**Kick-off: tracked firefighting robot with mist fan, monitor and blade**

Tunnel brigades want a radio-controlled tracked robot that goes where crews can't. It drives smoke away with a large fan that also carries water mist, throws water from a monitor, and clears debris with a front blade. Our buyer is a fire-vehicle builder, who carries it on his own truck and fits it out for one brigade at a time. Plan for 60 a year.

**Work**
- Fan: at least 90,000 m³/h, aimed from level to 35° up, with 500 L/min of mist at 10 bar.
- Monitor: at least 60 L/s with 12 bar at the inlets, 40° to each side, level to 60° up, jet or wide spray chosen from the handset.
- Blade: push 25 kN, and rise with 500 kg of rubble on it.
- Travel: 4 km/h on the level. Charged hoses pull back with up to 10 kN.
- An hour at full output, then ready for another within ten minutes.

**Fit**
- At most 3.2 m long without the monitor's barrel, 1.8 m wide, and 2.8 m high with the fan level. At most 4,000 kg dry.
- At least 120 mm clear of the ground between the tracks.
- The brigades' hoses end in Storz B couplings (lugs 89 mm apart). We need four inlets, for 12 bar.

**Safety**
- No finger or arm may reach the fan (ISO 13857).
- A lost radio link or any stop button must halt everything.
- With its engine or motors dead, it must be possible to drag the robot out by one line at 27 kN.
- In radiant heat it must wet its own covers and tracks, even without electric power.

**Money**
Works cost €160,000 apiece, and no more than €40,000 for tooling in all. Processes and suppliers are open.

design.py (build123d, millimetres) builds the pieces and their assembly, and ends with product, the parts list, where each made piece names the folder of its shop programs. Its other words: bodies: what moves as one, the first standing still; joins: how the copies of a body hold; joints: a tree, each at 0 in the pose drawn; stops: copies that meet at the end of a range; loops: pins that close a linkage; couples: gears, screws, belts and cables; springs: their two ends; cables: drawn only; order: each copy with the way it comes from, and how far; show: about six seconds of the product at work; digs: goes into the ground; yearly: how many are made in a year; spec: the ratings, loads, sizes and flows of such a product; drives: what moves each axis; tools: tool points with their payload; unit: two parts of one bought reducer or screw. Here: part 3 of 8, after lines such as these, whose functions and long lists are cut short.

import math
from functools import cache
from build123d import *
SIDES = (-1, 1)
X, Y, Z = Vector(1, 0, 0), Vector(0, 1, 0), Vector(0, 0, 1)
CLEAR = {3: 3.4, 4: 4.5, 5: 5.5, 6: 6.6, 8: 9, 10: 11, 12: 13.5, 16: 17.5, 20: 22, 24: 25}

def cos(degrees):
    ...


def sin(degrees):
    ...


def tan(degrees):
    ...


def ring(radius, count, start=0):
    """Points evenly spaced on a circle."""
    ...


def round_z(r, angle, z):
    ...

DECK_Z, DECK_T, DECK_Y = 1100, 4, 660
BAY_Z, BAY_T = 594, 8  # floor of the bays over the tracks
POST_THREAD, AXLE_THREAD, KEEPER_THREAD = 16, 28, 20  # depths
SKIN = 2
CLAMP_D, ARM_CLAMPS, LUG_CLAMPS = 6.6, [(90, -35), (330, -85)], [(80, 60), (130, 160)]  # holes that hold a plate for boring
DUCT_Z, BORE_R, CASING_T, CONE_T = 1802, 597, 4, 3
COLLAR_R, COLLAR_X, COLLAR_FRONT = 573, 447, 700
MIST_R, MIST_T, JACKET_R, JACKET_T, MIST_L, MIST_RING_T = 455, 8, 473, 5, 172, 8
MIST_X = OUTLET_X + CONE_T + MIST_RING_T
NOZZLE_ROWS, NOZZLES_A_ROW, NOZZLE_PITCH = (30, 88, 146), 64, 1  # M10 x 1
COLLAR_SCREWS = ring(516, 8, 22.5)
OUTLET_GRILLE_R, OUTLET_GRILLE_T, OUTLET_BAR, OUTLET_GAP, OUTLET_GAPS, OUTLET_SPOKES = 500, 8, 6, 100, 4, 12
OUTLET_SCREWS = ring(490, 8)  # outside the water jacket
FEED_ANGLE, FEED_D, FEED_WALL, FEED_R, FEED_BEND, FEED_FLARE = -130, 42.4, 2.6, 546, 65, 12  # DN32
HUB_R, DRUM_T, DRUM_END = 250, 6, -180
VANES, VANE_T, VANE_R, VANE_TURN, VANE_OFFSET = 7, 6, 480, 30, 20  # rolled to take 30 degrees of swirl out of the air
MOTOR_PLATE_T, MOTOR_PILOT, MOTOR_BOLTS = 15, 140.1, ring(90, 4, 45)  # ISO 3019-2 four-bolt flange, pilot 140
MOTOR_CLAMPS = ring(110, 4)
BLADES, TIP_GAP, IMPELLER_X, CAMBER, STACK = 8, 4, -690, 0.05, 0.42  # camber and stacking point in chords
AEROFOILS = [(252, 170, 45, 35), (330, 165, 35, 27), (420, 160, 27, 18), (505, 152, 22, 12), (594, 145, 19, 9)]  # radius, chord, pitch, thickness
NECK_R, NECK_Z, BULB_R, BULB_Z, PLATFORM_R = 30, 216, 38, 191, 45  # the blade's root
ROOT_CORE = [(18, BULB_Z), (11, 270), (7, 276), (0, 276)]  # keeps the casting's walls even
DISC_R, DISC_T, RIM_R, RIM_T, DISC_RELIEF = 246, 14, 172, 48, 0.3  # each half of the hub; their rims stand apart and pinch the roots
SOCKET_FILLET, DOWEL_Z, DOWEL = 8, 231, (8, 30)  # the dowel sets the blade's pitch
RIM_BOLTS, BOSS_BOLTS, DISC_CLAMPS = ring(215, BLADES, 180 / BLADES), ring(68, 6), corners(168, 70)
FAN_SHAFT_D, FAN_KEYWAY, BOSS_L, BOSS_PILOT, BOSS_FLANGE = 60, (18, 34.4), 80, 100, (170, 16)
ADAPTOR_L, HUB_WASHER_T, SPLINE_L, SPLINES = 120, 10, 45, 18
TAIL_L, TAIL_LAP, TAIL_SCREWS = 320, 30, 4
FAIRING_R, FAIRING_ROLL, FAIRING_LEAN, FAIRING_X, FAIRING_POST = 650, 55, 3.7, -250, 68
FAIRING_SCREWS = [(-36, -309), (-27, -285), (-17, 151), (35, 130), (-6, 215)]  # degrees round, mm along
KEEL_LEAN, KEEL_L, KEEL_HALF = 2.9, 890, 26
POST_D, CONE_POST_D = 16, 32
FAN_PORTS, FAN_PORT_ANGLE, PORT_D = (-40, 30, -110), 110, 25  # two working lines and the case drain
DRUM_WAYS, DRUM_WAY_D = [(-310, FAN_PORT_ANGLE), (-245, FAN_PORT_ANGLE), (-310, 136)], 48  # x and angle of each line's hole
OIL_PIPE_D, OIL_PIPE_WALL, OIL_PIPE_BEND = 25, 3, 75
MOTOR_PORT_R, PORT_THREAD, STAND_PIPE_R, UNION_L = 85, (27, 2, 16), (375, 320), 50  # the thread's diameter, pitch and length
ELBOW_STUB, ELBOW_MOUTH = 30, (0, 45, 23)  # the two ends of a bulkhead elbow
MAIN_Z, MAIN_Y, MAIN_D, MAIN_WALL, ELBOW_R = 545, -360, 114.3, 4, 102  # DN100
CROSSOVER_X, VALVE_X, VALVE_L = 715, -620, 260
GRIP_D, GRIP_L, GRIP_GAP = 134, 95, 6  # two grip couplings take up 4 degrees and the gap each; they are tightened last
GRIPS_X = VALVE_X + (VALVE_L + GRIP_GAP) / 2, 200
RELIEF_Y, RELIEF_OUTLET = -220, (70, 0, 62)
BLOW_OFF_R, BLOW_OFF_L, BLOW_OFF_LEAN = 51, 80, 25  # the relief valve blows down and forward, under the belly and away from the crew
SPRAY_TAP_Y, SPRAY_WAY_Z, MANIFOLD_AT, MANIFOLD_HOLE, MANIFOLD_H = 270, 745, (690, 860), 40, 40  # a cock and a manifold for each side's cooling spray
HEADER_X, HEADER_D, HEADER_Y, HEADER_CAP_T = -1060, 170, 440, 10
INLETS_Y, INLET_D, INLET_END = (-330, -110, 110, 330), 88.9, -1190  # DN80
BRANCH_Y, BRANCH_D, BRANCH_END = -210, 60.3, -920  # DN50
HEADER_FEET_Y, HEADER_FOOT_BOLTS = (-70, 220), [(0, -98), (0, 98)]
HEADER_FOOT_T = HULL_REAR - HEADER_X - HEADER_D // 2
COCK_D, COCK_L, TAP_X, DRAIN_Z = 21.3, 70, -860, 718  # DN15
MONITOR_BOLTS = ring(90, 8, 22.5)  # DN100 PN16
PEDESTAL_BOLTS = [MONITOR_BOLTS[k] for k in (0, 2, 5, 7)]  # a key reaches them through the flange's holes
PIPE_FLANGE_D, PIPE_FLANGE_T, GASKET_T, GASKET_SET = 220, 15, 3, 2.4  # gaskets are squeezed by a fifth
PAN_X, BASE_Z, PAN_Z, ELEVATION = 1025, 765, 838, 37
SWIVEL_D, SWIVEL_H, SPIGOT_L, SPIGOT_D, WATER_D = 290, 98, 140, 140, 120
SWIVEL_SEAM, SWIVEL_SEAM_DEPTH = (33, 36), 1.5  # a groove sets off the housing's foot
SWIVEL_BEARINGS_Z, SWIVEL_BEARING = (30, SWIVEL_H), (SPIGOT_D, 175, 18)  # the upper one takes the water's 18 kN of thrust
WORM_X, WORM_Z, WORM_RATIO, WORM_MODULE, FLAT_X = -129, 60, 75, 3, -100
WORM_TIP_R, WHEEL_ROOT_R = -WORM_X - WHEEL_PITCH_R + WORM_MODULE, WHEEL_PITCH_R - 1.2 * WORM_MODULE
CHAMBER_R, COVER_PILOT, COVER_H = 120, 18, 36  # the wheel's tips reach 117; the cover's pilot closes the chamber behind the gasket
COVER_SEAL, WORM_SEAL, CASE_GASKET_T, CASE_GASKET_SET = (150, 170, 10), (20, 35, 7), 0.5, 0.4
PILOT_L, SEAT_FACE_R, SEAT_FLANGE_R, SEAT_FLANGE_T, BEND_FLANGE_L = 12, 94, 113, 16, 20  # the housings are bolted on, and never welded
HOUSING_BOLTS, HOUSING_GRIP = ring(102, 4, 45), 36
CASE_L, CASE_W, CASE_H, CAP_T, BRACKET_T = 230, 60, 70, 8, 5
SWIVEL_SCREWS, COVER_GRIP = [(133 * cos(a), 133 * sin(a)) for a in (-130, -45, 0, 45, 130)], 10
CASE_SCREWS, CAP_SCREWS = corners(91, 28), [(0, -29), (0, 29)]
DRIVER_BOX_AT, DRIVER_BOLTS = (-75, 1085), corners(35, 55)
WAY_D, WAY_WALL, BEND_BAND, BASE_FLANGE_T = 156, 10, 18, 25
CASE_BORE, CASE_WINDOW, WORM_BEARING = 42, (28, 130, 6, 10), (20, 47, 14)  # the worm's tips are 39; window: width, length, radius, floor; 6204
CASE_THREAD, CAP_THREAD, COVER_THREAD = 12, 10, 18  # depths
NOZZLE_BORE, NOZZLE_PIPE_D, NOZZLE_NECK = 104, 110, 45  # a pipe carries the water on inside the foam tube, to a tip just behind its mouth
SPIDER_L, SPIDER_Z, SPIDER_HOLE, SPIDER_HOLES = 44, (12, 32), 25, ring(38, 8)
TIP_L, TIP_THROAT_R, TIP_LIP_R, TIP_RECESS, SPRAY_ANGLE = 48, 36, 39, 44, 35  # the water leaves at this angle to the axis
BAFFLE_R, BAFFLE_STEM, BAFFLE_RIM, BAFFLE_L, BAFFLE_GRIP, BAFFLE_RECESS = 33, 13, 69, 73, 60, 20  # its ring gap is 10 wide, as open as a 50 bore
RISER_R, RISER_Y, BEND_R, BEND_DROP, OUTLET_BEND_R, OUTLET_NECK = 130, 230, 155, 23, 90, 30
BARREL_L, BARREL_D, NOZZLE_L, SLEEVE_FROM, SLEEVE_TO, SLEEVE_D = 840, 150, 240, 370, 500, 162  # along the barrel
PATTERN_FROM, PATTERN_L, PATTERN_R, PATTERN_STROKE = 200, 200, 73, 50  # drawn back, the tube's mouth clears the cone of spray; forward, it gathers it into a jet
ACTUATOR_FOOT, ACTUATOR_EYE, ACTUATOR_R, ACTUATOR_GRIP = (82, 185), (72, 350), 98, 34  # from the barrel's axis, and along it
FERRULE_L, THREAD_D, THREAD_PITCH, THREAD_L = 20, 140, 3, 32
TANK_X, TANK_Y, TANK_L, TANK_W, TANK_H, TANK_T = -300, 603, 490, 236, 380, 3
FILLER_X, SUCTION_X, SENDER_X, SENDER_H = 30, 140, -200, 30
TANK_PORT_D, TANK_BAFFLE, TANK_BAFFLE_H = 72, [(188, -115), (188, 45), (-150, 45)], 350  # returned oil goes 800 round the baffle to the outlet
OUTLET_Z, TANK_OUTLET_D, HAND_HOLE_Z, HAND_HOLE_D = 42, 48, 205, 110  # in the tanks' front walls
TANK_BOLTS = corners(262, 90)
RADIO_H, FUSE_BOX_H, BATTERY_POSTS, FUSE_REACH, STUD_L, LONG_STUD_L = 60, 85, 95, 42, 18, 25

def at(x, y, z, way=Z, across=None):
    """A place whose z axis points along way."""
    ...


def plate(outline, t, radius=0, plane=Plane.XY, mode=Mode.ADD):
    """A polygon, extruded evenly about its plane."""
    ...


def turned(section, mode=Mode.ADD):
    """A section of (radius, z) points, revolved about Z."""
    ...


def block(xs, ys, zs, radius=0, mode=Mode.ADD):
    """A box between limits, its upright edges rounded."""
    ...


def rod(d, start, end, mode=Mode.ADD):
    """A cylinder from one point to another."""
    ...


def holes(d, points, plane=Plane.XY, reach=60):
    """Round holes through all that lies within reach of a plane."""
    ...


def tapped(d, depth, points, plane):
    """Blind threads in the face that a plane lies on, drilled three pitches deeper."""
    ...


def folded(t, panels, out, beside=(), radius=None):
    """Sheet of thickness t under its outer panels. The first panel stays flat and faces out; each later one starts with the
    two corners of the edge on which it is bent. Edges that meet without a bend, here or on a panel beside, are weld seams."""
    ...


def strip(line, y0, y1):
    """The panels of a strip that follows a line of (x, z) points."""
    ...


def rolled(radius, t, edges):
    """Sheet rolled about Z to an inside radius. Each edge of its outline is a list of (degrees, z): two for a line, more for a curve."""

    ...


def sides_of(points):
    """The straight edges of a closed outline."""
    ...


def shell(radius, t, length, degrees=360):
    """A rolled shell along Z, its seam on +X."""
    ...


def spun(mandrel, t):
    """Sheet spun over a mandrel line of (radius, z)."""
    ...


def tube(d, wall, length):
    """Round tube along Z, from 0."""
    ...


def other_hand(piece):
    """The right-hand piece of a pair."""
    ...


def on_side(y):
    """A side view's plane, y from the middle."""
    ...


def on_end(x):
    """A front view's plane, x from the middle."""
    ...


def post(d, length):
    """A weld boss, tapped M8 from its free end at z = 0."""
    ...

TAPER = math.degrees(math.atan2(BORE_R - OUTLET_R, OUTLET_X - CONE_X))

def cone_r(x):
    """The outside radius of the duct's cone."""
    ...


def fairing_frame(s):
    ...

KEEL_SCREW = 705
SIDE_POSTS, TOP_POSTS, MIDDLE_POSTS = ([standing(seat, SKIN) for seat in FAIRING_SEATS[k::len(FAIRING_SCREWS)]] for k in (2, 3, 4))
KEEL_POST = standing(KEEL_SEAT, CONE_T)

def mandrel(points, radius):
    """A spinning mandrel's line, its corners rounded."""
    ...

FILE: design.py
def make_drum_grommet():  # as it sits in the drum's wall, which curves away under z = 0
    with BuildPart() as part:
        turned([(18, 3), (27, 3), (27, -3), (23.4, -3), (23.4, -DRUM_T - 2), (21, -DRUM_T - 5), (18, -DRUM_T - 5)])
        with BuildPart(mode=Mode.SUBTRACT):
            rod(2 * HUB_R, (-30, 0, -HUB_R), (30, 0, -HUB_R))
            rod(2 * (HUB_R - DRUM_T), (-30, 0, -HUB_R), (30, 0, -HUB_R), Mode.SUBTRACT)
            holes(DRUM_WAY_D - 3.5, [(0, 0)])
    return part.part


def stand_pipe(k):
    """From a port of the fan's motor out through the drum along Z; its union looks along +X."""
    (d, _, depth), top = PORT_THREAD, STAND_PIPE_R[k] - MOTOR_PORT_R
    with BuildPart() as part:
        rod(d, (0, 0, -depth), (0, 0, 0))
        hexagon(30, 14)
        rod(OIL_PIPE_D, (0, 0, 0), (0, 0, top))
        block((-17, 17), (-17, 17), (top - 17, top + 17), 4)
        rod(OIL_PIPE_D, (0, 0, top), (UNION_L, 0, top))
        with BuildSketch(Plane((20, 0, top), z_dir=X)):
            RegularPolygon(20.5, 6, major_radius=False)
        extrude(amount=20)
    return part.part


def motor_pipe_line(k):
    """Start, corner and end of the pipe from a stand pipe to its bulkhead, as x and radius."""
    x, r = FAN_PORTS[k] - ELBOW_STUB * sin(TAPER), cone_r(FAN_PORTS[k]) - ELBOW_STUB * cos(TAPER)
    return (DRUM_WAYS[k][0] + UNION_L, STAND_PIPE_R[k]), (x - (r - STAND_PIPE_R[k]) * tan(TAPER), STAND_PIPE_R[k]), (x, r)


def motor_pipe(k):
    with BuildPart() as part:
        with BuildLine(Plane.XZ) as path:
            FilletPolyline(*motor_pipe_line(k), radius=OIL_PIPE_BEND)
        with BuildSketch(Plane(path.line @ 0, z_dir=path.line % 0)):
            Circle(OIL_PIPE_D / 2)
            Circle(OIL_PIPE_D / 2 - OIL_PIPE_WALL, mode=Mode.SUBTRACT)
        sweep(path=path.line)
    return part.part


def make_outer_motor_pipe():
    return motor_pipe(0)


def make_inner_motor_pipe():
    return motor_pipe(1)


def make_motor_plate():
    with BuildPart() as part:
        tube(2 * (HUB_R - DRUM_T), HUB_R - DRUM_T - MOTOR_PILOT / 2, MOTOR_PLATE_T)
        holes(CLEAR[12], MOTOR_BOLTS)
        holes(CLAMP_D, MOTOR_CLAMPS)
        holes(70, ring(170, 6))
    return part.part


def make_vane():
    """Rolled about a radial axis, from its trailing edge; its ends follow the drum and the casing."""
    def end(r, pick):
        angles = [-VANE_TURN * k / 6 for k in range(7)]
        return [(a, pick(math.sqrt(r * r - (depth * cos(a) - VANE_R + VANE_OFFSET) ** 2) for depth in (VANE_R, VANE_R + VANE_T))) for a in angles]

    root, tip = end(HUB_R + 0.05, max), end(BORE_R - 0.05, min)[::-1]
    with BuildPart() as part:
        rolled(VANE_R, VANE_T, [root, [root[-1], tip[0]], tip, [tip[-1], root[0]]])
    return part.part


def tail_mandrel():
    with BuildLine() as line:
        Line((0, 0), (45, 0))
        nose = TangentArc((45, 0), (128, 52), tangent=(1, 0))
        flank = Spline(nose @ 1, (HUB_R + 0.2, TAIL_L - TAIL_LAP - 5), tangents=(nose % 1, (0, 1)))
        Line(flank @ 1, (HUB_R + 0.2, TAIL_L))
    return line.line


TAIL_X = DRUM_END - TAIL_LAP + TAIL_L


def make_tail_cone():
    with BuildPart() as part:
        spun(tail_mandrel(), SKIN)
        for x, y in ring(1, TAIL_SCREWS, 45):
            rod(CLEAR[6], (0, 0, TAIL_L - TAIL_LAP / 2), (x * 300, y * 300, TAIL_L - TAIL_LAP / 2), Mode.SUBTRACT)
    return part.part


ROOT_SOCKET = [(NECK_R, DISC_R + 10), (NECK_R, NECK_Z), (BULB_R + 3, NECK_Z + NECK_R - BULB_R - 3), (BULB_R + 3, BULB_Z - 5)]  # its radius, and the distance from the fan's axis


def disc_blank():
    """A half of the hub as turned; the halves meet on z = 0."""
    bore, land = BOSS_PILOT / 2, BOSS_FLANGE[0] / 2
    with BuildPart() as part:
        turned([(bore, 0.5), (bore + 0.5, 0), (land, 0), (land + 5, DISC_RELIEF), (DISC_R, DISC_RELIEF), (DISC_R, RIM_T - 6), (DISC_R - 6, RIM_T), (RIM_R, RIM_T),
                (RIM_R - 2 * (RIM_T - DISC_T), DISC_T), (bore + 0.5, DISC_T), (bore, DISC_T - 0.5)])
    return part.part


def make_impeller_disc():
    with BuildSketch() as section:
        Polygon((ROOT_SOCKET[0][1], 0), *((a, r) for r, a in ROOT_SOCKET), (ROOT_SOCKET[-1][1], 0), align=None)
        fillet(section.vertices().group_by(Axis.Y)[-1], SOCKET_FILLET)
    root_socket = Solid.revolve(section.sketch.face().rotate(Axis.X, -90), 360, Axis.X)
    with BuildPart() as part:
        add(disc_blank())
        with PolarLocations(0, BLADES):
            add(root_socket, mode=Mode.SUBTRACT)
        holes(CLEAR[12], RIM_BOLTS + BOSS_BOLTS)
        holes(DOWEL[0] + 0.5, ring(DOWEL_Z, BLADES))
        holes(CLAMP_D, DISC_CLAMPS)
    return part.part


def make_impeller_boss():  # keyway to DIN 6885 for a 60 mm shaft
    bore, pilot, rim, seat = FAN_SHAFT_D / 2, BOSS_PILOT / 2 - 0.02, BOSS_FLANGE[0] / 2, BOSS_L - BOSS_FLANGE[1]
    with BuildPart() as part:
        turned([(bore, 1), (bore + 1, 0), (pilot - 1, 0), (pilot, 1), (pilot, seat), (rim, seat), (rim, BOSS_L), (bore + 1, BOSS_L), (bore, BOSS_L - 1)])
        block((0, FAN_KEYWAY[1]), (-FAN_KEYWAY[0] / 2, FAN_KEYWAY[0] / 2), (0, BOSS_L), mode=Mode.SUBTRACT)
        holes(12, BOSS_BOLTS, Plane.XY.offset(BOSS_L), BOSS_FLANGE[1])
    return part.part


def make_hub_washer():
    return washer(CLEAR[16], 85, HUB_WASHER_T)


def aerofoil(r, chord, pitch, thickness):
    """Points round a NACA four-digit section with a trailing edge 3 thick. The air goes along +X, and the blade toward -Y."""
    along, suction = Vector(sin(pitch), cos(pitch)), Vector(-cos(pitch), sin(pitch))

    def point(degrees):
        u = (1 - cos(degrees)) / 2
        half = 5 * (thickness - 1) * (0.2969 * math.sqrt(u) - 0.126 * u - 0.3516 * u ** 2 + 0.2843 * u ** 3 - 0.1036 * u ** 4) + 1.5 * u
        return along * chord * (u - STACK) + suction * (CAMBER * chord * (4 * u * (1 - u) - 0.8) + math.copysign(half, degrees)) + Z * r

    return [point(degrees) for degrees in range(-180, 181, 15)]


@cache
def blade_casting():
    """A twisted aerofoil along Z, from the fan's axis; the cone of its root takes the pull."""
    hub = DISC_R + 0.5
    with BuildPart() as part:
        for row in AEROFOILS:
            points = [(p.X, p.Y) for p in aerofoil(*row)]
            with BuildSketch(Plane.XY.offset(row[0])):
                with BuildLine():
                    add(Edge.make_spline([Vector(p) for p in points], parameters=list(range(len(points)))))
                    Line(points[-1], points[0])
                make_face()
        loft()
        rod(2 * (BORE_R - TIP_GAP), (-100, 0, 0), (100, 0, 0), Mode.INTERSECT)
        turned([(0, BULB_Z), (BULB_R - 3, BULB_Z), (BULB_R, BULB_Z + 3), (BULB_R, NECK_Z + NECK_R - BULB_R), (NECK_R, NECK_Z), (NECK_R, hub), (PLATFORM_R, hub), (PLATFORM_R, hub + 8), (8, hub + 90), (0, hub + 90)])
        turned([(0, BULB_Z), *ROOT_CORE], Mode.SUBTRACT)
    return part.part


def make_fan_blade():
    with BuildPart() as part:
        add(blade_casting())
        rod(DOWEL[0], (0, 0, DOWEL_Z), (NECK_R, 0, DOWEL_Z), Mode.SUBTRACT)
    return part.part


def make_mist_ring():
    with BuildPart() as part:
        shell(MIST_R, MIST_T, MIST_L)
        add([place * Solid.make_cylinder(5, 20, Plane.XY.offset(-15)) for place in NOZZLE_SEATS], mode=Mode.SUBTRACT)
    return part.part


NOZZLE_SEATS = [at(x, y, z, (-x, -y, 0), Z) for row, z in enumerate(NOZZLE_ROWS) for x, y in ring(MIST_R - 0.04, NOZZLES_A_ROW, (90 + 180 * (row % 2)) / NOZZLES_A_ROW)]
FEED_AT = 106  # along the jacket
FEED_X = MIST_X + FEED_AT


def make_mist_jacket():
    with BuildPart() as part:
        shell(JACKET_R, JACKET_T, MIST_L)
        rod(round(FEED_D - 2 * FEED_WALL), (0, 0, FEED_AT), round_z(600, -FEED_ANGLE, FEED_AT), Mode.SUBTRACT)
    return part.part


def make_mist_flange():
    with BuildPart() as part:
        tube(2 * 528, 528 - MIST_R, MIST_RING_T)
        holes(6, COLLAR_SCREWS + OUTLET_SCREWS)
    return part.part


def make_outlet_grille():  # keeps arms out of the mouth
    with BuildPart() as part:
        with BuildSketch():
            Circle(OUTLET_GRILLE_R)
            with BuildSketch(mode=Mode.SUBTRACT):
                for k in range(OUTLET_GAPS):
                    Circle(MIST_R - k * (OUTLET_BAR + OUTLET_GAP))
                    Circle(MIST_R - k * (OUTLET_BAR + OUTLET_GAP) - OUTLET_GAP, mode=Mode.SUBTRACT)
                with PolarLocations(0, OUTLET_SPOKES // 2, angular_range=180):
                    Rectangle(2 * OUTLET_GRILLE_R, OUTLET_BAR, mode=Mode.SUBTRACT)
        extrude(amount=OUTLET_GRILLE_T)
        holes(CLEAR[6], OUTLET_SCREWS)
    return part.part


def make_mist_back():
    with BuildPart() as part:
        tube(2 * 500, 500 - MIST_R, MIST_RING_T)
    return part.part


FEED_RISE, FEED_RUN, FEED_TAIL = FEED_R - JACKET_R - JACKET_T, 140, 60
FEED_END = -FEED_RUN - FEED_TAIL * cos(FEED_FLARE), FEED_RISE + FEED_TAIL * sin(FEED_FLARE)
FEED_UNION_L = 85


def make_feed_pipe():
    with BuildPart() as part:
        with BuildLine(Plane.XZ) as path:
            FilletPolyline((0, 0), (0, FEED_RISE), (-FEED_RUN, FEED_RISE), FEED_END, radius=FEED_BEND)
        with BuildSketch():
            Circle(FEED_D / 2)
            Circle(FEED_D / 2 - FEED_WALL, mode=Mode.SUBTRACT)
        sweep(path=path.line)
    return part.part


def make_feed_union():
    """Weld nipple, union nut and the hose's crimped sleeve."""
    with BuildPart() as part:
        turned([(0, 0), (FEED_D / 2, 0), (FEED_D / 2, 40), (25, 42), (25, FEED_UNION_L - 2), (23, FEED_UNION_L), (0, FEED_UNION_L)])
        with BuildSketch(Plane.XY.offset(12)):
            RegularPolygon(25, 6, major_radius=False)
        extrude(amount=22)
        holes(FEED_D - 2 * FEED_WALL, [(0, 0)], reach=FEED_UNION_L)
    return part.part


LIP_X = MIST_X + MIST_L + MIST_RING_T + SKIN
LIP_MANDREL = [(505, 0), (527, 0), (550, COLLAR_FRONT - LIP_X), (COLLAR_R, COLLAR_FRONT - LIP_X)], 6


def make_collar_lip():
    with BuildPart() as part:
        spun(mandrel(*LIP_MANDREL), SKIN)
        holes(CLEAR[6], COLLAR_SCREWS, reach=5)
    return part.part


def make_collar_band():  # one half, as the whole would not fit the laser's table
    with BuildPart() as part:
        shell(COLLAR_R - CONE_T, CONE_T, COLLAR_FRONT - SKIN - COLLAR_X, 180)
    return part.part


def make_keel():
    r = COLLAR_R - CONE_T
    front = [(a, (r + CONE_T) * cos(a) * tan(KEEL_LEAN) + 0.05) for a in (-KEEL_HALF, -KEEL_HALF / 2, 0, KEEL_HALF / 2, KEEL_HALF)]
    with BuildPart() as part:
        rolled(r, CONE_T, [front, *sides_of([front[-1], (KEEL_HALF, KEEL_L), (-KEEL_HALF, KEEL_L), front[0]])[:3]])
        with BuildSketch(on_end(r)):  # hand hole
            with Locations((0, 130)):
                RectangleRounded(110, 150, 20)
        extrude(amount=20, both=True, mode=Mode.SUBTRACT)
        holes(CLEAR[8], [(0, KEEL_SCREW)], on_end(r))
    return part.part


def cone_post(length, mitre):
    with BuildPart() as part:
        rod(CONE_POST_D, (0, 0, 0), (0, 0, -length - CONE_POST_D))
        split(bisect_by=Plane((0, 0, -length), z_dir=(sin(mitre), 0, cos(mitre))))
        tapped(8, POST_THREAD, [(0, 0)], Plane.XY) if length > 25 else holes(8, [(0, 0)])
    return part.part


def make_keel_post():
    return cone_post(*KEEL_POST[1:])


def make_side_post():
    return cone_post(*SIDE_POSTS[0][1:])

def make_top_post():
    return cone_post(*TOP_POSTS[0][1:])


def make_middle_post():
    return cone_post(*MIDDLE_POSTS[0][1:])


WING_ROOT = [(-39, 0), (-33.2, 520)]
HOOD_Z, HOOD_TOP, HOOD_SCREW_Z = (505, 640), [(772, -19), (784, -8)], 590
SEARCHLIGHT_W, SEARCHLIGHT_DROP, SEARCHLIGHT_X = 84, 60, (-25, 40)
SEARCHLIGHT_WAY = (-13.5, 520)  # the hole for its lead


def hood_seat(s):
    """The place of the screw for a searchlight, in the middle of the hood's top."""
    a, b = (round_z(r, s * angle, HOOD_SCREW_Z) for r, angle in HOOD_TOP)
    return at(*(a + b) / 2, (b - a).cross(Z) * s, Z)


HOOD_SEATS = [fairing_frame(s) * hood_seat(s) for s in SIDES]


@cache
def make_left_fairing():
    outline = [(-44, -484), *WING_ROOT, (-32.5, 646), (-2, 646), (6, 530), (52.2, 530), (56.9, -484), (1, -484), (1, -420), (-1, -55), (-16, -75), (-26, -484)]
    with BuildPart() as part:
        rolled(FAIRING_R, SKIN, sides_of(outline))
        for angle, z in [*FAIRING_SCREWS, SEARCHLIGHT_WAY]:
            rod(CLEAR[8], (0, 0, z), round_z(700, angle, z), Mode.SUBTRACT)
    return part.part


def make_right_fairing():
    return other_hand(make_left_fairing())


def make_fairing_post():
    return post(POST_D - 0.05, FAIRING_POST)


def wing_frame(s):
    """The flared wing's plane: x along its root, y down over the cylinder's eye."""
    a, b, tip = (round_z(r, s * angle, z) for r, (angle, z) in ((FAIRING_R + 1.5, WING_ROOT[0]), (FAIRING_R + 1.5, WING_ROOT[1]), (722, (-47.8, 269))))
    return fairing_frame(s) * Plane(a, x_dir=b - a, z_dir=(b - a).cross(tip - a)).location


def make_wing():
    with BuildPart() as part:
        plate([(0, 0.3), (522, 0.3), (330, 150), (255, 160), (235, 110), (80, 78)], SKIN)
    return part.part


@cache
def make_left_hood():
    line = [(FAIRING_R + SKIN + 1.25, -26), *HOOD_TOP, (FAIRING_R + SKIN + 1.25, -3)]
    edges = [(round_z(r, a, HOOD_Z[0] + 20 * (r > 700)), round_z(r, a, HOOD_Z[1] + 22 * (r > 700))) for r, a in line]
    with BuildPart() as part:
        folded(SKIN, [[*edges[1], *edges[2][::-1]], [*edges[1], *edges[0][::-1]], [*edges[2], *edges[3][::-1]]], X)
        holes(CLEAR[8], [(0, 0)], Plane(hood_seat(1)), 10)
    return part.part


def make_right_hood():
    return other_hand(make_left_hood())


# ================================================================ Water pipes: a stainless weldment at each end of the hull and a pipe between them
def pipe(d, length, wall=MAIN_WALL):
    with BuildPart() as part:
        tube(d, wall, length)
    return part.part


MAIN_START, INLET_START, BRANCH_START = HEADER_X + 55, HEADER_X - 65, HEADER_X + 73
HEADER_HOLES = [(1, MAIN_Y, MAIN_D + 0.2), (1, BRANCH_Y, BRANCH_D + 0.2)] + [(-1, y, INLET_D + 0.2) for y in INLETS_Y]
PIPE_TOP = BASE_Z - GASKET_SET
COCK_HOLE, RELIEF_HOLE = COCK_D + 0.2, BRANCH_D + 0.2


def make_header():
    with BuildPart() as part:
        with Locations((0, 0, -HEADER_Y)):
            add(pipe(HEADER_D, 2 * HEADER_Y))
        for side, y, d in HEADER_HOLES:
            rod(d, (0, 0, y), (side * HEADER_D, 0, y), Mode.SUBTRACT)
        rod(COCK_HOLE, (0, 0, 0), (0, HEADER_D, 0), Mode.SUBTRACT)  # drain
        rod(RELIEF_HOLE, (0, 0, RELIEF_Y), (0, HEADER_D, RELIEF_Y), Mode.SUBTRACT)
        for s in SIDES:
            rod(COCK_HOLE, (0, 0, s * SPRAY_TAP_Y), (0, -HEADER_D, s * SPRAY_TAP_Y), Mode.SUBTRACT)
    return part.part


def make_header_cap():
    with BuildPart() as part:
        Cylinder(HEADER_D / 2, HEADER_CAP_T, align=(Align.CENTER, Align.CENTER, Align.MIN))
    return part.part


def make_inlet_stub():
    return pipe(INLET_D, INLET_START - INLET_END)


def make_branch_stub():
    return pipe(BRANCH_D, BRANCH_END - BRANCH_START)


def make_main_tail():
    with BuildPart() as part:
        tube(MAIN_D, MAIN_WALL, VALVE_X - VALVE_L / 2 - MAIN_START)
        rod(COCK_HOLE, (0, 0, TAP_X - MAIN_START), (0, MAIN_D, TAP_X - MAIN_START), Mode.SUBTRACT)  # tap for the engine's cooler
    return part.part


def make_main_pipe():
    return pipe(MAIN_D, GRIPS_X[1] - GRIPS_X[0] - GRIP_GAP)


def make_main_stub():
    return pipe(MAIN_D, CROSSOVER_X - ELBOW_R - GRIPS_X[1] - GRIP_GAP / 2)


def make_pipe_coupling():
    """A grip coupling about Z, its lock toward +X."""
    with BuildPart() as part:
        rod(GRIP_D, (0, 0, -GRIP_L / 2), (0, 0, GRIP_L / 2))
        chamfer(part.edges().filter_by(GeomType.CIRCLE), 4)
        for s in SIDES:
            rod(20, (69, s * 22, 8 - GRIP_L / 2), (69, s * 22, GRIP_L / 2 - 8))  # lock bars and their screws
            rod(10, (73, -42, s * 22), (73, 42, s * 22))
        holes(MAIN_D, [(0, 0)])
    return part.part


def make_relief_valve():
    """A spring relief valve with a weld end, shut; z = 0 is the header's outside, and it blows off toward +X."""
    r = BRANCH_D / 2
    with BuildPart() as part:
        turned([(r - MAIN_WALL, -10), (r, -10), (r, 18), (42, 26), (42, 90), (28, 100), (28, 150), (12, 154), (12, 168), (0, 168), (0, 30), (r - MAIN_WALL, 30)])
        rod(BRANCH_D, (30, 0, RELIEF_OUTLET[2]), RELIEF_OUTLET)
        rod(BRANCH_D - 2 * MAIN_WALL, (43, 0, RELIEF_OUTLET[2]), RELIEF_OUTLET, Mode.SUBTRACT)
    return part.part


def make_down_pipe():
    return pipe(BRANCH_D, BLOW_OFF_L)


def make_crossover():
    return pipe(MAIN_D, -MAIN_Y - 2 * ELBOW_R)


def make_bow_pipe():
    return pipe(MAIN_D, PAN_X - CROSSOVER_X - 2 * ELBOW_R)


def make_pedestal():
    with BuildPart() as part:
        tube(MAIN_D, MAIN_WALL, PIPE_TOP - 5 - MAIN_Z - ELBOW_R)
        holes(COCK_HOLE, [(0, DRAIN_Z - MAIN_Z - ELBOW_R)], on_side(-MAIN_D / 2), 10)  # the monitor's drain cock
    return part.part


def make_header_foot():  # two of them take the drag of the hoses to the stern
    half = HEADER_FOOT_BOLTS[1][1] + 14
    with BuildPart() as part:
        block((-80, 80), (-half, half), (0, HEADER_FOOT_T), 10)
        holes(CLEAR[10], HEADER_FOOT_BOLTS)
    return part.part


def make_cock():
    """A ball cock with a weld end, shut; z = 0 is the pipe's outside."""
    with BuildPart() as part:
        turned([(0, -MAIN_WALL), (COCK_D / 2, -MAIN_WALL), (COCK_D / 2, 16), (17, 20), (17, 52), (COCK_D / 2, 56), (COCK_D / 2, COCK_L), (0, COCK_L)])
        rod(10, (0, 0, 36), (-30, 0, 36))
        block((-36, -30), (-25, 25), (30, 42), 2)  # wing handle
    return part.part


def pipe_flange(t, hole, bolts):
    with BuildPart() as part:
        tube(PIPE_FLANGE_D, (PIPE_FLANGE_D - MAIN_D - 0.3) / 2, t)
        holes(hole, bolts)
    return part.part


def make_pedestal_foot():
    return pipe_flange(PIPE_FLANGE_T, CLEAR[10], PEDESTAL_BOLTS)


def make_pedestal_flange():  # DN100 PN16 bolt circle, tapped
    return pipe_flange(PIPE_FLANGE_T, 16, MONITOR_BOLTS)


def make_flange_gasket():
    return pipe_flange(GASKET_T, 18, MONITOR_BOLTS)


def welding_elbow(d, radius):
    with BuildPart() as part:
        with BuildSketch():
            Circle(d / 2)
            Circle(d / 2 - MAIN_WALL, mode=Mode.SUBTRACT)
        revolve(axis=Axis((radius, 0, 0), Y), revolution_arc=90)
    return part.part


def make_pipe_elbow():
    return welding_elbow(MAIN_D, ELBOW_R)


def make_relief_elbow():
    return welding_elbow(BRANCH_D, BLOW_OFF_R)


def make_spray_nozzle():
    """Its cap spreads the water flat over the cover that it stands in."""
    with BuildPart() as part:
        stud(LONG_STUD_L)
        hexagon(17, 4)
        turned([(0, 4), (3, 4), (3, 6), (7, 7), (7, 8), (4, 10), (0, 10)])
    return part.part


def make_spray_manifold():
    return flanged_unit(50, 100, MANIFOLD_H)


def ball_valve(d, length, body, motor):
    """A weld-end ball valve along Z, open, with its actuator toward +X."""
    with BuildPart() as part:
        bore, end = d / 2 - MAIN_WALL, 0.22 * length
        turned([(bore, 0), (d / 2, 0), (d / 2, end), (body, end + 10), (body, length - end - 10), (d / 2, length - end), (d / 2, length), (bore, length)])
        rod(40, (body - 8, 0, length / 2), (body + 30, 0, length / 2))
        block((body + 30, body + 30 + motor), (-motor / 2, motor / 2), (length / 2 - 0.55 * motor, length / 2 + 0.55 * motor), 10)
    return part.part


def make_main_valve():
    return ball_valve(MAIN_D, VALVE_L, 80, 100)


MIST_VALVE_L = 150


def make_mist_valve():
    return ball_valve(BRANCH_D, MIST_VALVE_L, 45, 70)


def make_hose_coupling():
    with BuildPart() as part:
        turned([(INLET_D / 2 - MAIN_WALL, 0), (INLET_D / 2, 0), (INLET_D / 2, 20), (52, 26), (52, 52), (63, 52), (63, 80), (35, 80), (35, 62), (INLET_D / 2 - MAIN_WALL, 56)])
        for s in SIDES:
            block((s * 44.5, s * 56), (-14, 14), (80, 94))  # lugs 89 apart, DIN 14303
    return part.part


# ================================================================ Monitor: pan and elevation share one swivel, drawn from its fixed face
def housing_seat(face, s, stock=0):
    """The section of the flange and socket that take a swivel housing; s points into the metal."""
    r = SPIGOT_D / 2 + 0.05 - stock
    line = [(SEAT_FLANGE_R, SEAT_FLANGE_T), (SEAT_FLANGE_R, -stock), (r + 1, -stock), (r, 1 - stock), (r, PILOT_L + 0.5 - stock), (WATER_D / 2, PILOT_L + 0.5 - stock)]
    return [(radius, face + s * depth) for radius, depth in line]


def make_monitor_base():
    with BuildPart() as part:
        t, top = BASE_FLANGE_T, PAN_Z - BASE_Z
        turned([(53, 0), (121, 0), (123, 2), (123, t - 2), (121, t), (77, t), (77, top - SEAT_FLANGE_T), *housing_seat(top, -1), (53, t)])
        holes(CLEAR[16], MONITOR_BOLTS, reach=t)
        holes(25, MONITOR_BOLTS, Plane.XY.offset(top), SEAT_FLANGE_T)  # the bolts and their key pass through
        holes(10, HOUSING_BOLTS, Plane.XY.offset(top), SEAT_FLANGE_T)
    return part.part


def bend_flange_blank(stock=0):
    with BuildPart() as part:
        turned([(WAY_D / 2 - WAY_WALL, -BEND_FLANGE_L), (WAY_D / 2, -BEND_FLANGE_L), (WAY_D / 2, -SEAT_FLANGE_T), *housing_seat(0, -1, stock), (WATER_D / 2, -SEAT_FLANGE_T)])
        turned([(SEAT_FACE_R, -0.5), (SEAT_FLANGE_R, -0.5), (SEAT_FLANGE_R, stock), (SEAT_FACE_R, stock)], Mode.SUBTRACT)  # leaves a raised face
    return part.part


def make_bend_flange():
    with BuildPart() as part:
        add(bend_flange_blank())
        holes(10, HOUSING_BOLTS)
    return part.part


def make_bend_ring():  # makes up the flange's length on the riser, which must stay short enough to swing in the lathe
    return pipe(WAY_D, BEND_FLANGE_L, WAY_WALL)


BEARING_TOP = SWIVEL_H + SWIVEL_BEARING[2]


def o_ring_groove(r, z):
    """The section of a groove for an O-ring 134 x 3.5."""
    return [(r, z - 2.5), (67.2, z - 2.5), (67.2, z + 2.5), (r, z + 2.5)]


def make_swivel_housing():
    r, seat, low, high = SWIVEL_D / 2, SWIVEL_BEARING[1] / 2 - 0.01, SWIVEL_BEARINGS_Z[0], SWIVEL_BEARINGS_Z[0] + SWIVEL_BEARING[2]
    pilot, seal = SPIGOT_D / 2, SPIGOT_D / 2 + 0.1
    with BuildPart() as part:
        turned([(WATER_D / 2, -PILOT_L), (pilot - 1, -PILOT_L), (pilot, 1 - PILOT_L), *o_ring_groove(pilot, -PILOT_L / 2), (pilot, 0), (r - 3, 0), (r, 3),
                (r, SWIVEL_SEAM[0]), *((r - SWIVEL_SEAM_DEPTH, z) for z in SWIVEL_SEAM), (r, SWIVEL_SEAM[1]), (r, SWIVEL_H - 1), (r - 1, SWIVEL_H),
                (CHAMBER_R + 0.5, SWIVEL_H), (CHAMBER_R, SWIVEL_H - 0.5), (CHAMBER_R, high), (seat + 0.5, high), (seat, high - 0.5), (seat, low),
                (82, low), (82, low - 6), (seal + 1, low - 6), (seal, low - 9), (seal, 6), (WATER_D / 2, 6)])
        block((FLAT_X, -r), (-r, r), (0, SWIVEL_H), mode=Mode.SUBTRACT)
        with Locations([(x, y, high) for x, y in HOUSING_BOLTS]):
            CounterBoreHole(CLEAR[10] / 2, 9, high - HOUSING_GRIP, high)
        tapped(8, COVER_THREAD, SWIVEL_SCREWS, Plane.XY.offset(SWIVEL_H))
        tapped(6, CASE_THREAD, CASE_SCREWS, Plane((FLAT_X, 0, WORM_Z), x_dir=Y, z_dir=-X))
        rod(10, (0, 0, WORM_Z), (r, 0, WORM_Z), Mode.SUBTRACT)  # M10 x 1 for the grease nipple
    return part.part


def make_swivel_cover():
    r, seat, depth, pilot = SWIVEL_D / 2, SWIVEL_BEARING[1] / 2 - 0.01, SWIVEL_BEARING[2], CHAMBER_R - 0.03
    seal, floor = COVER_SEAL[1] / 2 - 0.01, COVER_H - COVER_SEAL[2]
    with BuildPart() as part:
        turned([(seat + 0.5, -COVER_PILOT), (pilot - 1, -COVER_PILOT), (pilot, 1 - COVER_PILOT), (pilot, 0), (r - 1, 0), (r, 1), (r, 20), (r - 3, 23), (110, 23), (90, COVER_H),
                (seal + 0.5, COVER_H), (seal, COVER_H - 1), (seal, floor), (76, floor), (76, depth + 2), (82, depth + 2), (82, depth), (seat, depth), (seat, -2), (seat + 0.5, -3)])
        block((FLAT_X, -r), (-r, r), (-COVER_PILOT, 0), mode=Mode.SUBTRACT)
        holes(CLEAR[8], SWIVEL_SCREWS)
        holes(14, SWIVEL_SCREWS, Plane.XY.offset(COVER_H), COVER_H - COVER_GRIP)
    return part.part


SEAL_Z, CLIP_T, KEY_Z, KEY_SIZE = 14, 2.5, 73, (36, 12, 8)


def make_spigot():  # its lip centres it in the bend; the seats are turned after welding
    r, clip, lip = SPIGOT_D / 2 + 0.01, SWIVEL_BEARINGS_Z[0], WAY_D / 2 - WAY_WALL - 0.4
    with BuildPart() as part:
        turned([(WATER_D / 2, 7), (r - 1, 7), (r, 8.5), *o_ring_groove(r, SEAL_Z), (r, clip - CLIP_T - 0.15), (68, clip - CLIP_T - 0.15), (68, clip),
                (r, clip), (r, BEARING_TOP), (74.2, BEARING_TOP), (75, BEARING_TOP + 2), (75, SPIGOT_L), (lip, SPIGOT_L), (lip, SPIGOT_L + 4), (lip - 2.5, SPIGOT_L + 4), (WATER_D / 2, BEARING_TOP)])
        with BuildSketch(on_end(r - 4)):
            with Locations((0, KEY_Z)):
                SlotOverall(*KEY_SIZE[:2], rotation=90)
        extrude(amount=10, mode=Mode.SUBTRACT)
    return part.part


def make_wheel_key():
    with BuildPart() as part:
        with BuildSketch(on_end(SPIGOT_D / 2 + 0.01 - 4)):
            with Locations((0, KEY_Z)):
                SlotOverall(*KEY_SIZE[:2], rotation=90)
        extrude(amount=KEY_SIZE[2])
    return part.part


def make_circlip():
    with BuildPart() as part:
        tube(147, 5.5, CLIP_T)
        block((60, 80), (-5, 5), (0, CLIP_T), mode=Mode.SUBTRACT)
    return part.part


def make_o_ring():
    with BuildPart() as part:
        Torus((134 + 3.5) / 2, 3.5 / 2)
    return part.part


def make_worm_wheel():  # drawn to the roots of its teeth
    low, r = SWIVEL_BEARINGS_Z[0] + SWIVEL_BEARING[2], SPIGOT_D / 2 + 0.03
    with BuildPart() as part:
        turned([(r, low), (75, low), (75, low + 1), (WHEEL_ROOT_R, low + 1), (WHEEL_ROOT_R, WORM_Z + 12), (82, WORM_Z + 12), (82, SWIVEL_H - 4), (75, SWIVEL_H - 4), (75, SWIVEL_H), (r, SWIVEL_H)])
        block((60, 74.3), (-KEY_SIZE[1] / 2, KEY_SIZE[1] / 2), (low, SWIVEL_H), mode=Mode.SUBTRACT)
    return part.part


CASE_END, CASE_FACE = CASE_L / 2, FLAT_X - CASE_GASKET_SET - WORM_X


def make_worm():
    """Along Z from the middle of its thread, which is drawn to its tips; both ends have a flat."""
    shoulder = CASE_END - WORM_BEARING[2]
    with BuildPart() as part:
        half = [(WORM_TIP_R, 27), (12.5, 34), (12.5, shoulder), (10.005, shoulder), (10.005, CASE_END), (9.99, CASE_END)]
        turned([*half, (9.99, CASE_END + 10), (9.2, CASE_END + 12), (7, CASE_END + 12), (7, CASE_END + 34), (0, CASE_END + 34), (0, -CASE_END - 28), (7, -CASE_END - 28), (7, -CASE_END),
                *[(r, -z) for r, z in reversed(half[:-1])]])
        for z0, z1 in ((CASE_END + 12, CASE_END + 40), (-CASE_END - 3, -CASE_END - 40)):
            block((5.5, 9), (-9, 9), (z0, z1), mode=Mode.SUBTRACT)
        tapped(6, 12, [(0, 0)], Plane.XY.offset(CASE_END + 34))
    return part.part


def make_worm_case():
    with BuildPart() as part:
        block((CASE_FACE - CASE_W, CASE_FACE), (-CASE_H / 2, CASE_H / 2), (-CASE_END, CASE_END))
        holes(CASE_BORE, [(0, 0)], reach=CASE_L)
        for s in SIDES:  # seats for 6204 bearings, H7
            rod(WORM_BEARING[1], (0, 0, s * (CASE_END - WORM_BEARING[2])), (0, 0, s * CASE_END), Mode.SUBTRACT)
            tapped(5, CAP_THREAD, CAP_SCREWS, Plane((0, 0, s * CASE_END), x_dir=X, z_dir=Z * s))
        with BuildSketch(on_end(CASE_WINDOW[3])):  # the wheel reaches the worm through this window
            RectangleRounded(*CASE_WINDOW[:3])
        extrude(amount=CASE_W, mode=Mode.SUBTRACT)
        holes(CLEAR[6], [(y, z) for z, y in CASE_SCREWS], on_end(0))
    return part.part


def make_case_gasket():
    with BuildPart() as part:
        with BuildSketch():
            RectangleRounded(2 * CASE_SCREWS[-1][0] + 24, CASE_H, 3)
            RectangleRounded(CASE_WINDOW[1], CASE_WINDOW[0], CASE_WINDOW[2], mode=Mode.SUBTRACT)
        extrude(amount=CASE_GASKET_T / 2, both=True)
        holes(CLEAR[6], CASE_SCREWS)
    return part.part


NIPPLE_THREAD = 5.5


def make_grease_nipple():
    with BuildPart() as part:
        hexagon(11, 3)
        turned([(0, -NIPPLE_THREAD), (5, -NIPPLE_THREAD), (5, 3), (2.4, 5.5), (2.4, 7), (3.25, 8), (3.25, 9), (2, 11), (0, 11)])
    return part.part


def case_flange(t, bore):
    block((CASE_FACE - CASE_W, CASE_FACE), (-CASE_H / 2, CASE_H / 2), (0, t), 4)
    holes(bore, [(0, 0)])
    holes(CLEAR[5], CAP_SCREWS)


def make_worm_cap():  # set on with flange sealant
    with BuildPart() as part:
        case_flange(CAP_T, WORM_SEAL[1] - 0.02)
    return part.part


def make_gearmotor():
    """Right-angle gearmotor; z points away from the worm case, the motor along +Y."""
    with BuildPart() as part:
        case_flange(CAP_T, 34)
        rod(38, (0, 0, CAP_T), (0, 0, 36))
        block((-32, 32), (-32, 40), (36, 92), 12)
        rod(62, (0, 40, 64), (0, 170, 64))
        rod(54, (0, 170, 64), (0, 186, 64))
        rod(24.2, (0, 0, 0), (0, 0, 40), Mode.SUBTRACT)
    return part.part


def d_bore(depth):
    """The hole for a 14 mm shaft end with a flat."""
    with BuildSketch() as sketch:
        Circle(7.01)
        with Locations((5.52, 0)):
            Rectangle(5, 14, align=(Align.MIN, Align.CENTER), mode=Mode.SUBTRACT)
    extrude(sketch.sketch, depth, mode=Mode.SUBTRACT)


def make_gearmotor_shaft():
    with BuildPart() as part:
        rod(24, (0, 0, 0), (0, 0, 36.5))
        d_bore(26)
    return part.part


def make_handwheel():
    with BuildPart() as part:
        rod(32, (0, 0, 0), (0, 0, 26))
        turned([(60, 14), (70, 14), (74, 18), (74, 26), (70, 30), (60, 30)])
        with Locations((0, 0, 21)):
            with PolarLocations(37, 3):
                Box(52, 12, 8)
        d_bore(22.5)
        holes(CLEAR[6], [(0, 0)])
    return part.part


def make_driver_bracket():
    y, z = DRIVER_BOX_AT
    foot, top = PAN_Z + WORM_Z, z + 88
    with BuildPart() as part:
        plate([(-105, foot - 40), (105, foot - 40), (105, foot + 40), (y + 52, foot + 70), (y + 52, top), (y - 62, top), (y - 62, foot + 70), (-105, foot + 40)], BRACKET_T, 6)
        holes(CLEAR[6], [(a, foot + b) for a, b in CASE_SCREWS])
        holes(CLEAR[5], [(y + a, z + b) for a, b in DRIVER_BOLTS])
    return part.part


def make_monitor_driver():
    with BuildPart() as part:
        block((-48, 48), (-78, 78), (0, 62), 10)
        block((-50, 50), (-80, 80), (50, 54), 12)
        for x in (-24, 24):
            rod(20, (x, 78, 28), (x, 94, 28))
        rod(16, (-28, -36, 62), (-28, -36, 76))
        rod(24, (-10, -62, 62), (-10, -62, 90))  # elbow gland for the supply
        rod(22, (-10, -62, 78), (-50, -62, 78))
        tapped(5, 12, DRIVER_BOLTS, Plane((0, 0, 0), x_dir=X, z_dir=-Z))
    return part.part


def waterway(radius, neck, band=0, bore=True):
    """A cast quarter bend that starts along +X and turns toward +Y, with a rib on its parting line."""
    r = WAY_D / 2
    with BuildPart() as part:
        with BuildSketch(Plane.YZ) as section:
            Circle(r)
            Polygon((-r + 6, 8), (-r - 9.5, 3), (-r - 10, 0), (-r - 9.5, -3), (-r + 6, -8), align=None)
            fillet(section.vertices().filter_by(lambda v: -r < v.X < 1 - r), 4)
            if bore:
                Circle(r - WAY_WALL, mode=Mode.SUBTRACT)
        revolve(section.sketch, Axis((0, radius, 0), Z), 90)
        mouth = Plane((radius, radius, 0), x_dir=-X, z_dir=Y)
        if neck:
            extrude(mouth.location * Plane.YZ.to_local_coords(section.sketch), neck, Y)
        if band:
            with BuildSketch(Plane.XY) as collar:
                Polygon((radius + r - 4, radius), (radius + r + 6, radius), (radius + r + 6, radius - band + 8), (radius + r - 3, radius - band - 7), align=None)
            revolve(collar.sketch, Axis((radius, 0, 0), Y))
    return part.part


def make_riser():
    return waterway(RISER_R, RISER_Y - RISER_R)


def make_return_bend():
    return waterway(BEND_R, 0, BEND_BAND)


def make_outlet_bend():
    return waterway(OUTLET_BEND_R, OUTLET_NECK)


def make_ferrule():  # the nozzle seats on its shoulder, which sets the gasket's squeeze
    r, end = THREAD_D / 2, FERRULE_L + THREAD_L
    with BuildPart() as part:
        turned([(WAY_D / 2 - WAY_WALL, 0), (WAY_D / 2, 0), (WAY_D / 2, FERRULE_L), (r - 2.2, FERRULE_L), (r - 2.2, FERRULE_L + 5), (r, FERRULE_L + 5), (r, end - 2), (r - 2, end), (58, end), (58, FERRULE_L)])
    return part.part


def make_nozzle_gasket():
    with BuildPart() as part:
        tube(THREAD_D - 5, 9.5, GASKET_T)
    return part.part


NOZZLE_FROM, NOZZLE_R, GROOVE_R, ACTUATOR_THREAD = OUTLET_BEND_R + OUTLET_NECK + FERRULE_L, 57.9, PATTERN_R - 2, 13
NOZZLE_PIPE_FROM, TIP_FROM = NOZZLE_FROM + NOZZLE_L + NOZZLE_NECK, BARREL_L - TIP_RECESS - TIP_L
SPIDER_FROM = TIP_FROM - SPIDER_L


def make_nozzle():
    """The nozzle's body: it screws onto the ferrule, and the pattern sleeve slides on it."""
    r, seat, bore, neck, end = THREAD_D / 2, THREAD_L + GASKET_SET, NOZZLE_BORE / 2, NOZZLE_PIPE_D / 2, NOZZLE_L + NOZZLE_NECK
    foot = Plane((ACTUATOR_FOOT[0], 0, ACTUATOR_FOOT[1] - NOZZLE_FROM), z_dir=X)
    with BuildPart() as part:
        turned([(r + 1, 0), (81, 0), (83, 2), (83, 56), (81, 58), (NOZZLE_R, 58), (NOZZLE_R, NOZZLE_L - 1), (NOZZLE_R - 0.6, NOZZLE_L),
                (neck, NOZZLE_L + 4), (neck, end), (bore, end), (bore, 56),
                (58, seat), (r + 0.5, seat), (r + 0.5, seat - 6), (r, seat - 6), (r, 1)])
        rod(20, foot.origin, foot.offset(5).origin, Mode.SUBTRACT)
        tapped(8, ACTUATOR_THREAD, [(0, 0)], foot)
    return part.part


def make_nozzle_pipe():
    return pipe(NOZZLE_PIPE_D, SPIDER_FROM - NOZZLE_PIPE_FROM, (NOZZLE_PIPE_D - NOZZLE_BORE) / 2)


def make_spider():  # carries the baffle
    with BuildPart() as part:
        tube(NOZZLE_PIPE_D, (NOZZLE_PIPE_D - NOZZLE_BORE) / 2, SPIDER_L)
        rod(NOZZLE_PIPE_D, (0, 0, SPIDER_Z[0]), (0, 0, SPIDER_Z[1]))
        holes(SPIDER_HOLE, SPIDER_HOLES)
        holes(12, [(0, 0)])
    return part.part


def make_nozzle_tip():  # the water leaves as a cone between its lip and the baffle
    r, bore, flare = NOZZLE_PIPE_D / 2, NOZZLE_BORE / 2, (TIP_LIP_R - TIP_THROAT_R) / tan(SPRAY_ANGLE)
    with BuildPart() as part:
        turned([(bore, 0), (r, 0), (r, TIP_L - 15), (TIP_LIP_R + 3, TIP_L), (TIP_LIP_R, TIP_L), (TIP_THROAT_R, TIP_L - flare), (TIP_THROAT_R, TIP_L - 8), (bore, 8)])
    return part.part


def make_baffle():
    hole, recess, root = CLEAR[12] / 2, BAFFLE_RECESS / 2, BAFFLE_RIM - (BAFFLE_R - BAFFLE_STEM) / tan(SPRAY_ANGLE)
    with BuildPart() as part:
        turned([(hole, 0), (BAFFLE_STEM, 0), (BAFFLE_STEM, root), (BAFFLE_R, BAFFLE_RIM), (BAFFLE_R, BAFFLE_L), (recess, BAFFLE_L), (recess, BAFFLE_GRIP), (hole, BAFFLE_GRIP)])
    return part.part


def make_pattern_sleeve():
    bore, r, groove = NOZZLE_R + 0.1, PATTERN_R - 0.1, SLEEVE_FROM + SLEEVE_SCREW_Z - PATTERN_FROM
    seat, z = ACTUATOR_EYE[0], ACTUATOR_EYE[1] - PATTERN_FROM
    with BuildPart() as part:
        turned([(bore, 1), (bore + 1, 0), (r - 2, 0), (r, 2), (r, groove - 4.1), (GROOVE_R, groove - 4.1), (GROOVE_R, groove + 4.1), (r, groove + 4.1),  # the air sleeve's screws stand in this groove
                (r, PATTERN_L - 1), (r - 1, PATTERN_L), (70, PATTERN_L), (70, PATTERN_L - 6), (bore, PATTERN_L - 18)])
        rod(20, (seat, 0, z), (seat + 5, 0, z), Mode.SUBTRACT)
        rod(8, (0, 0, z), (seat, 0, z), Mode.SUBTRACT)
    return part.part


ACTUATOR_NOSE, ACTUATOR_NUT = 330, 260  # along the barrel


def actuator_eye(seat, z):
    rod(18, (seat, 0, z), (seat + ACTUATOR_GRIP, 0, z))
    holes(8.2, [(0, z)], on_end(seat))


def make_pattern_actuator():
    """A linear actuator with its motor across it, in the barrel's coordinates."""
    x, z = ACTUATOR_R, ACTUATOR_FOOT[1]
    with BuildPart() as part:
        rod(30, (x, 0, z + 16), (x, 0, ACTUATOR_NOSE))
        block((x - 10, x + 10), (-7, 7), (z, z + 18))
        block((x - 16, x + 58), (-20, 20), (z + 26, z + 78), 8)  # gear case
        rod(46, (x + 36, -52, z + 52), (x + 36, 40, z + 52))  # motor
        rod(20.2, (x, 0, ACTUATOR_NUT), (x, 0, ACTUATOR_NUT + 15 + PATTERN_STROKE), Mode.SUBTRACT)
        rod(14.1, (x, 0, ACTUATOR_NUT), (x, 0, ACTUATOR_NOSE), Mode.SUBTRACT)
        actuator_eye(*ACTUATOR_FOOT)
    return part.part


def make_pattern_rod():
    with BuildPart() as part:
        rod(14, (ACTUATOR_R, 0, ACTUATOR_NUT), (ACTUATOR_R, 0, ACTUATOR_EYE[1]))
        rod(20, (ACTUATOR_R, 0, ACTUATOR_NUT), (ACTUATOR_R, 0, ACTUATOR_NUT + 15))
        actuator_eye(*ACTUATOR_EYE)
    return part.part


AIR_HOLES, AIR_HOLE_D, AIR_HOLE_Z = range(30, 360, 60), 25, 70
SLEEVE_WALL, SLEEVE_SCREWS, SLEEVE_SCREW_Z = 8, range(60, 360, 120), 15


def make_air_sleeve():
    with BuildPart() as part:
        tube(SLEEVE_D, SLEEVE_WALL, SLEEVE_TO - SLEEVE_FROM)
        for angle in AIR_HOLES:  # the jet draws in air for foam
            rod(AIR_HOLE_D, (0, 0, AIR_HOLE_Z), round_z(BARREL_D, angle, AIR_HOLE_Z), Mode.SUBTRACT)
        for angle in SLEEVE_SCREWS:
            rod(8, (0, 0, SLEEVE_SCREW_Z), round_z(BARREL_D, angle, SLEEVE_SCREW_Z), Mode.SUBTRACT)
    return part.part


def make_foam_tube():
    return pipe(BARREL_D, BARREL_L - SLEEVE_TO, 4)


# ================================================================ Tanks, heat shield and battery straps
def make_tank_base():
    with BuildPart() as part:
        block((-TANK_L / 2 - 32, TANK_L / 2 + 32), (-TANK_W / 2 - 4, TANK_W / 2 + 4), (0, TANK_T), 8)
        holes(CLEAR[8], TANK_BOLTS)
    return part.part


def make_tank_hood():
    half = TANK_L / 2
    with BuildPart() as part:
        rear, top, front = strip([(-half, TANK_T), (-half, TANK_H), (half, TANK_H), (half, TANK_T)], TANK_T - TANK_W / 2, TANK_W / 2 - TANK_T)
        folded(TANK_T, [top, rear[::-1], front], Z)
        holes(50, [(FILLER_X, 0)], Plane.XY.offset(TANK_H), 5)
        holes(TANK_PORT_D, [(SUCTION_X, 0)], Plane.XY.offset(TANK_H), 5)
        holes(34, [(SENDER_X, 0)], Plane.XY.offset(TANK_H), 5)
        holes(TANK_OUTLET_D, [(0, OUTLET_Z)], on_end(half), 5)
        holes(HAND_HOLE_D, [(0, HAND_HOLE_Z)], on_end(half), 5)
    return part.part


def make_tank_side():
    with BuildPart() as part:
        with BuildSketch() as sketch:
            with Locations((0, TANK_T)):
                Rectangle(TANK_L, TANK_H - TANK_T, align=(Align.CENTER, Align.MIN))
            fillet(sketch.vertices().group_by(Axis.Y)[-1], 2 * TANK_T)
        extrude(amount=TANK_T / 2, both=True)
    return part.part


def make_tank_baffle():
    with BuildPart() as part:
        folded(TANK_T, [[(x, y, z) for x, z, y in panel] for panel in strip(TANK_BAFFLE, TANK_T, TANK_BAFFLE_H)], X)
        holes(20, [(-80, TANK_T)], on_end(TANK_BAFFLE[0][0]), 5)  # lets the tank drain
    return part.part


def make_filler_cap():  # its grip lies flush with the deck
    top = DECK_Z - BAY_Z - TANK_H - 16
    with BuildPart() as part:
        turned([(0, top), (32, top), (36, top - 4), (36, top - 18), (29, top - 18), (29, 0), (25, 0), (25, top - 10), (0, top - 10)])
        block((-28, 28), (-5, 5), (top, top + 16), 4)
    return part.part


def make_suction_elbow():  # fuel is drawn and returned here
    with BuildPart() as part:
        rod(TANK_PORT_D + 28, (0, 0, 0), (0, 0, 4))
        block((-44, 44), (-22, 22), (0, 54), 6)
        rod(32, (0, 0, 0), (0, 0, 40 - TANK_H))
        for s in SIDES:
            rod(35, (s * 20, 0, 32), (s * 20, 45, 32))
    return part.part
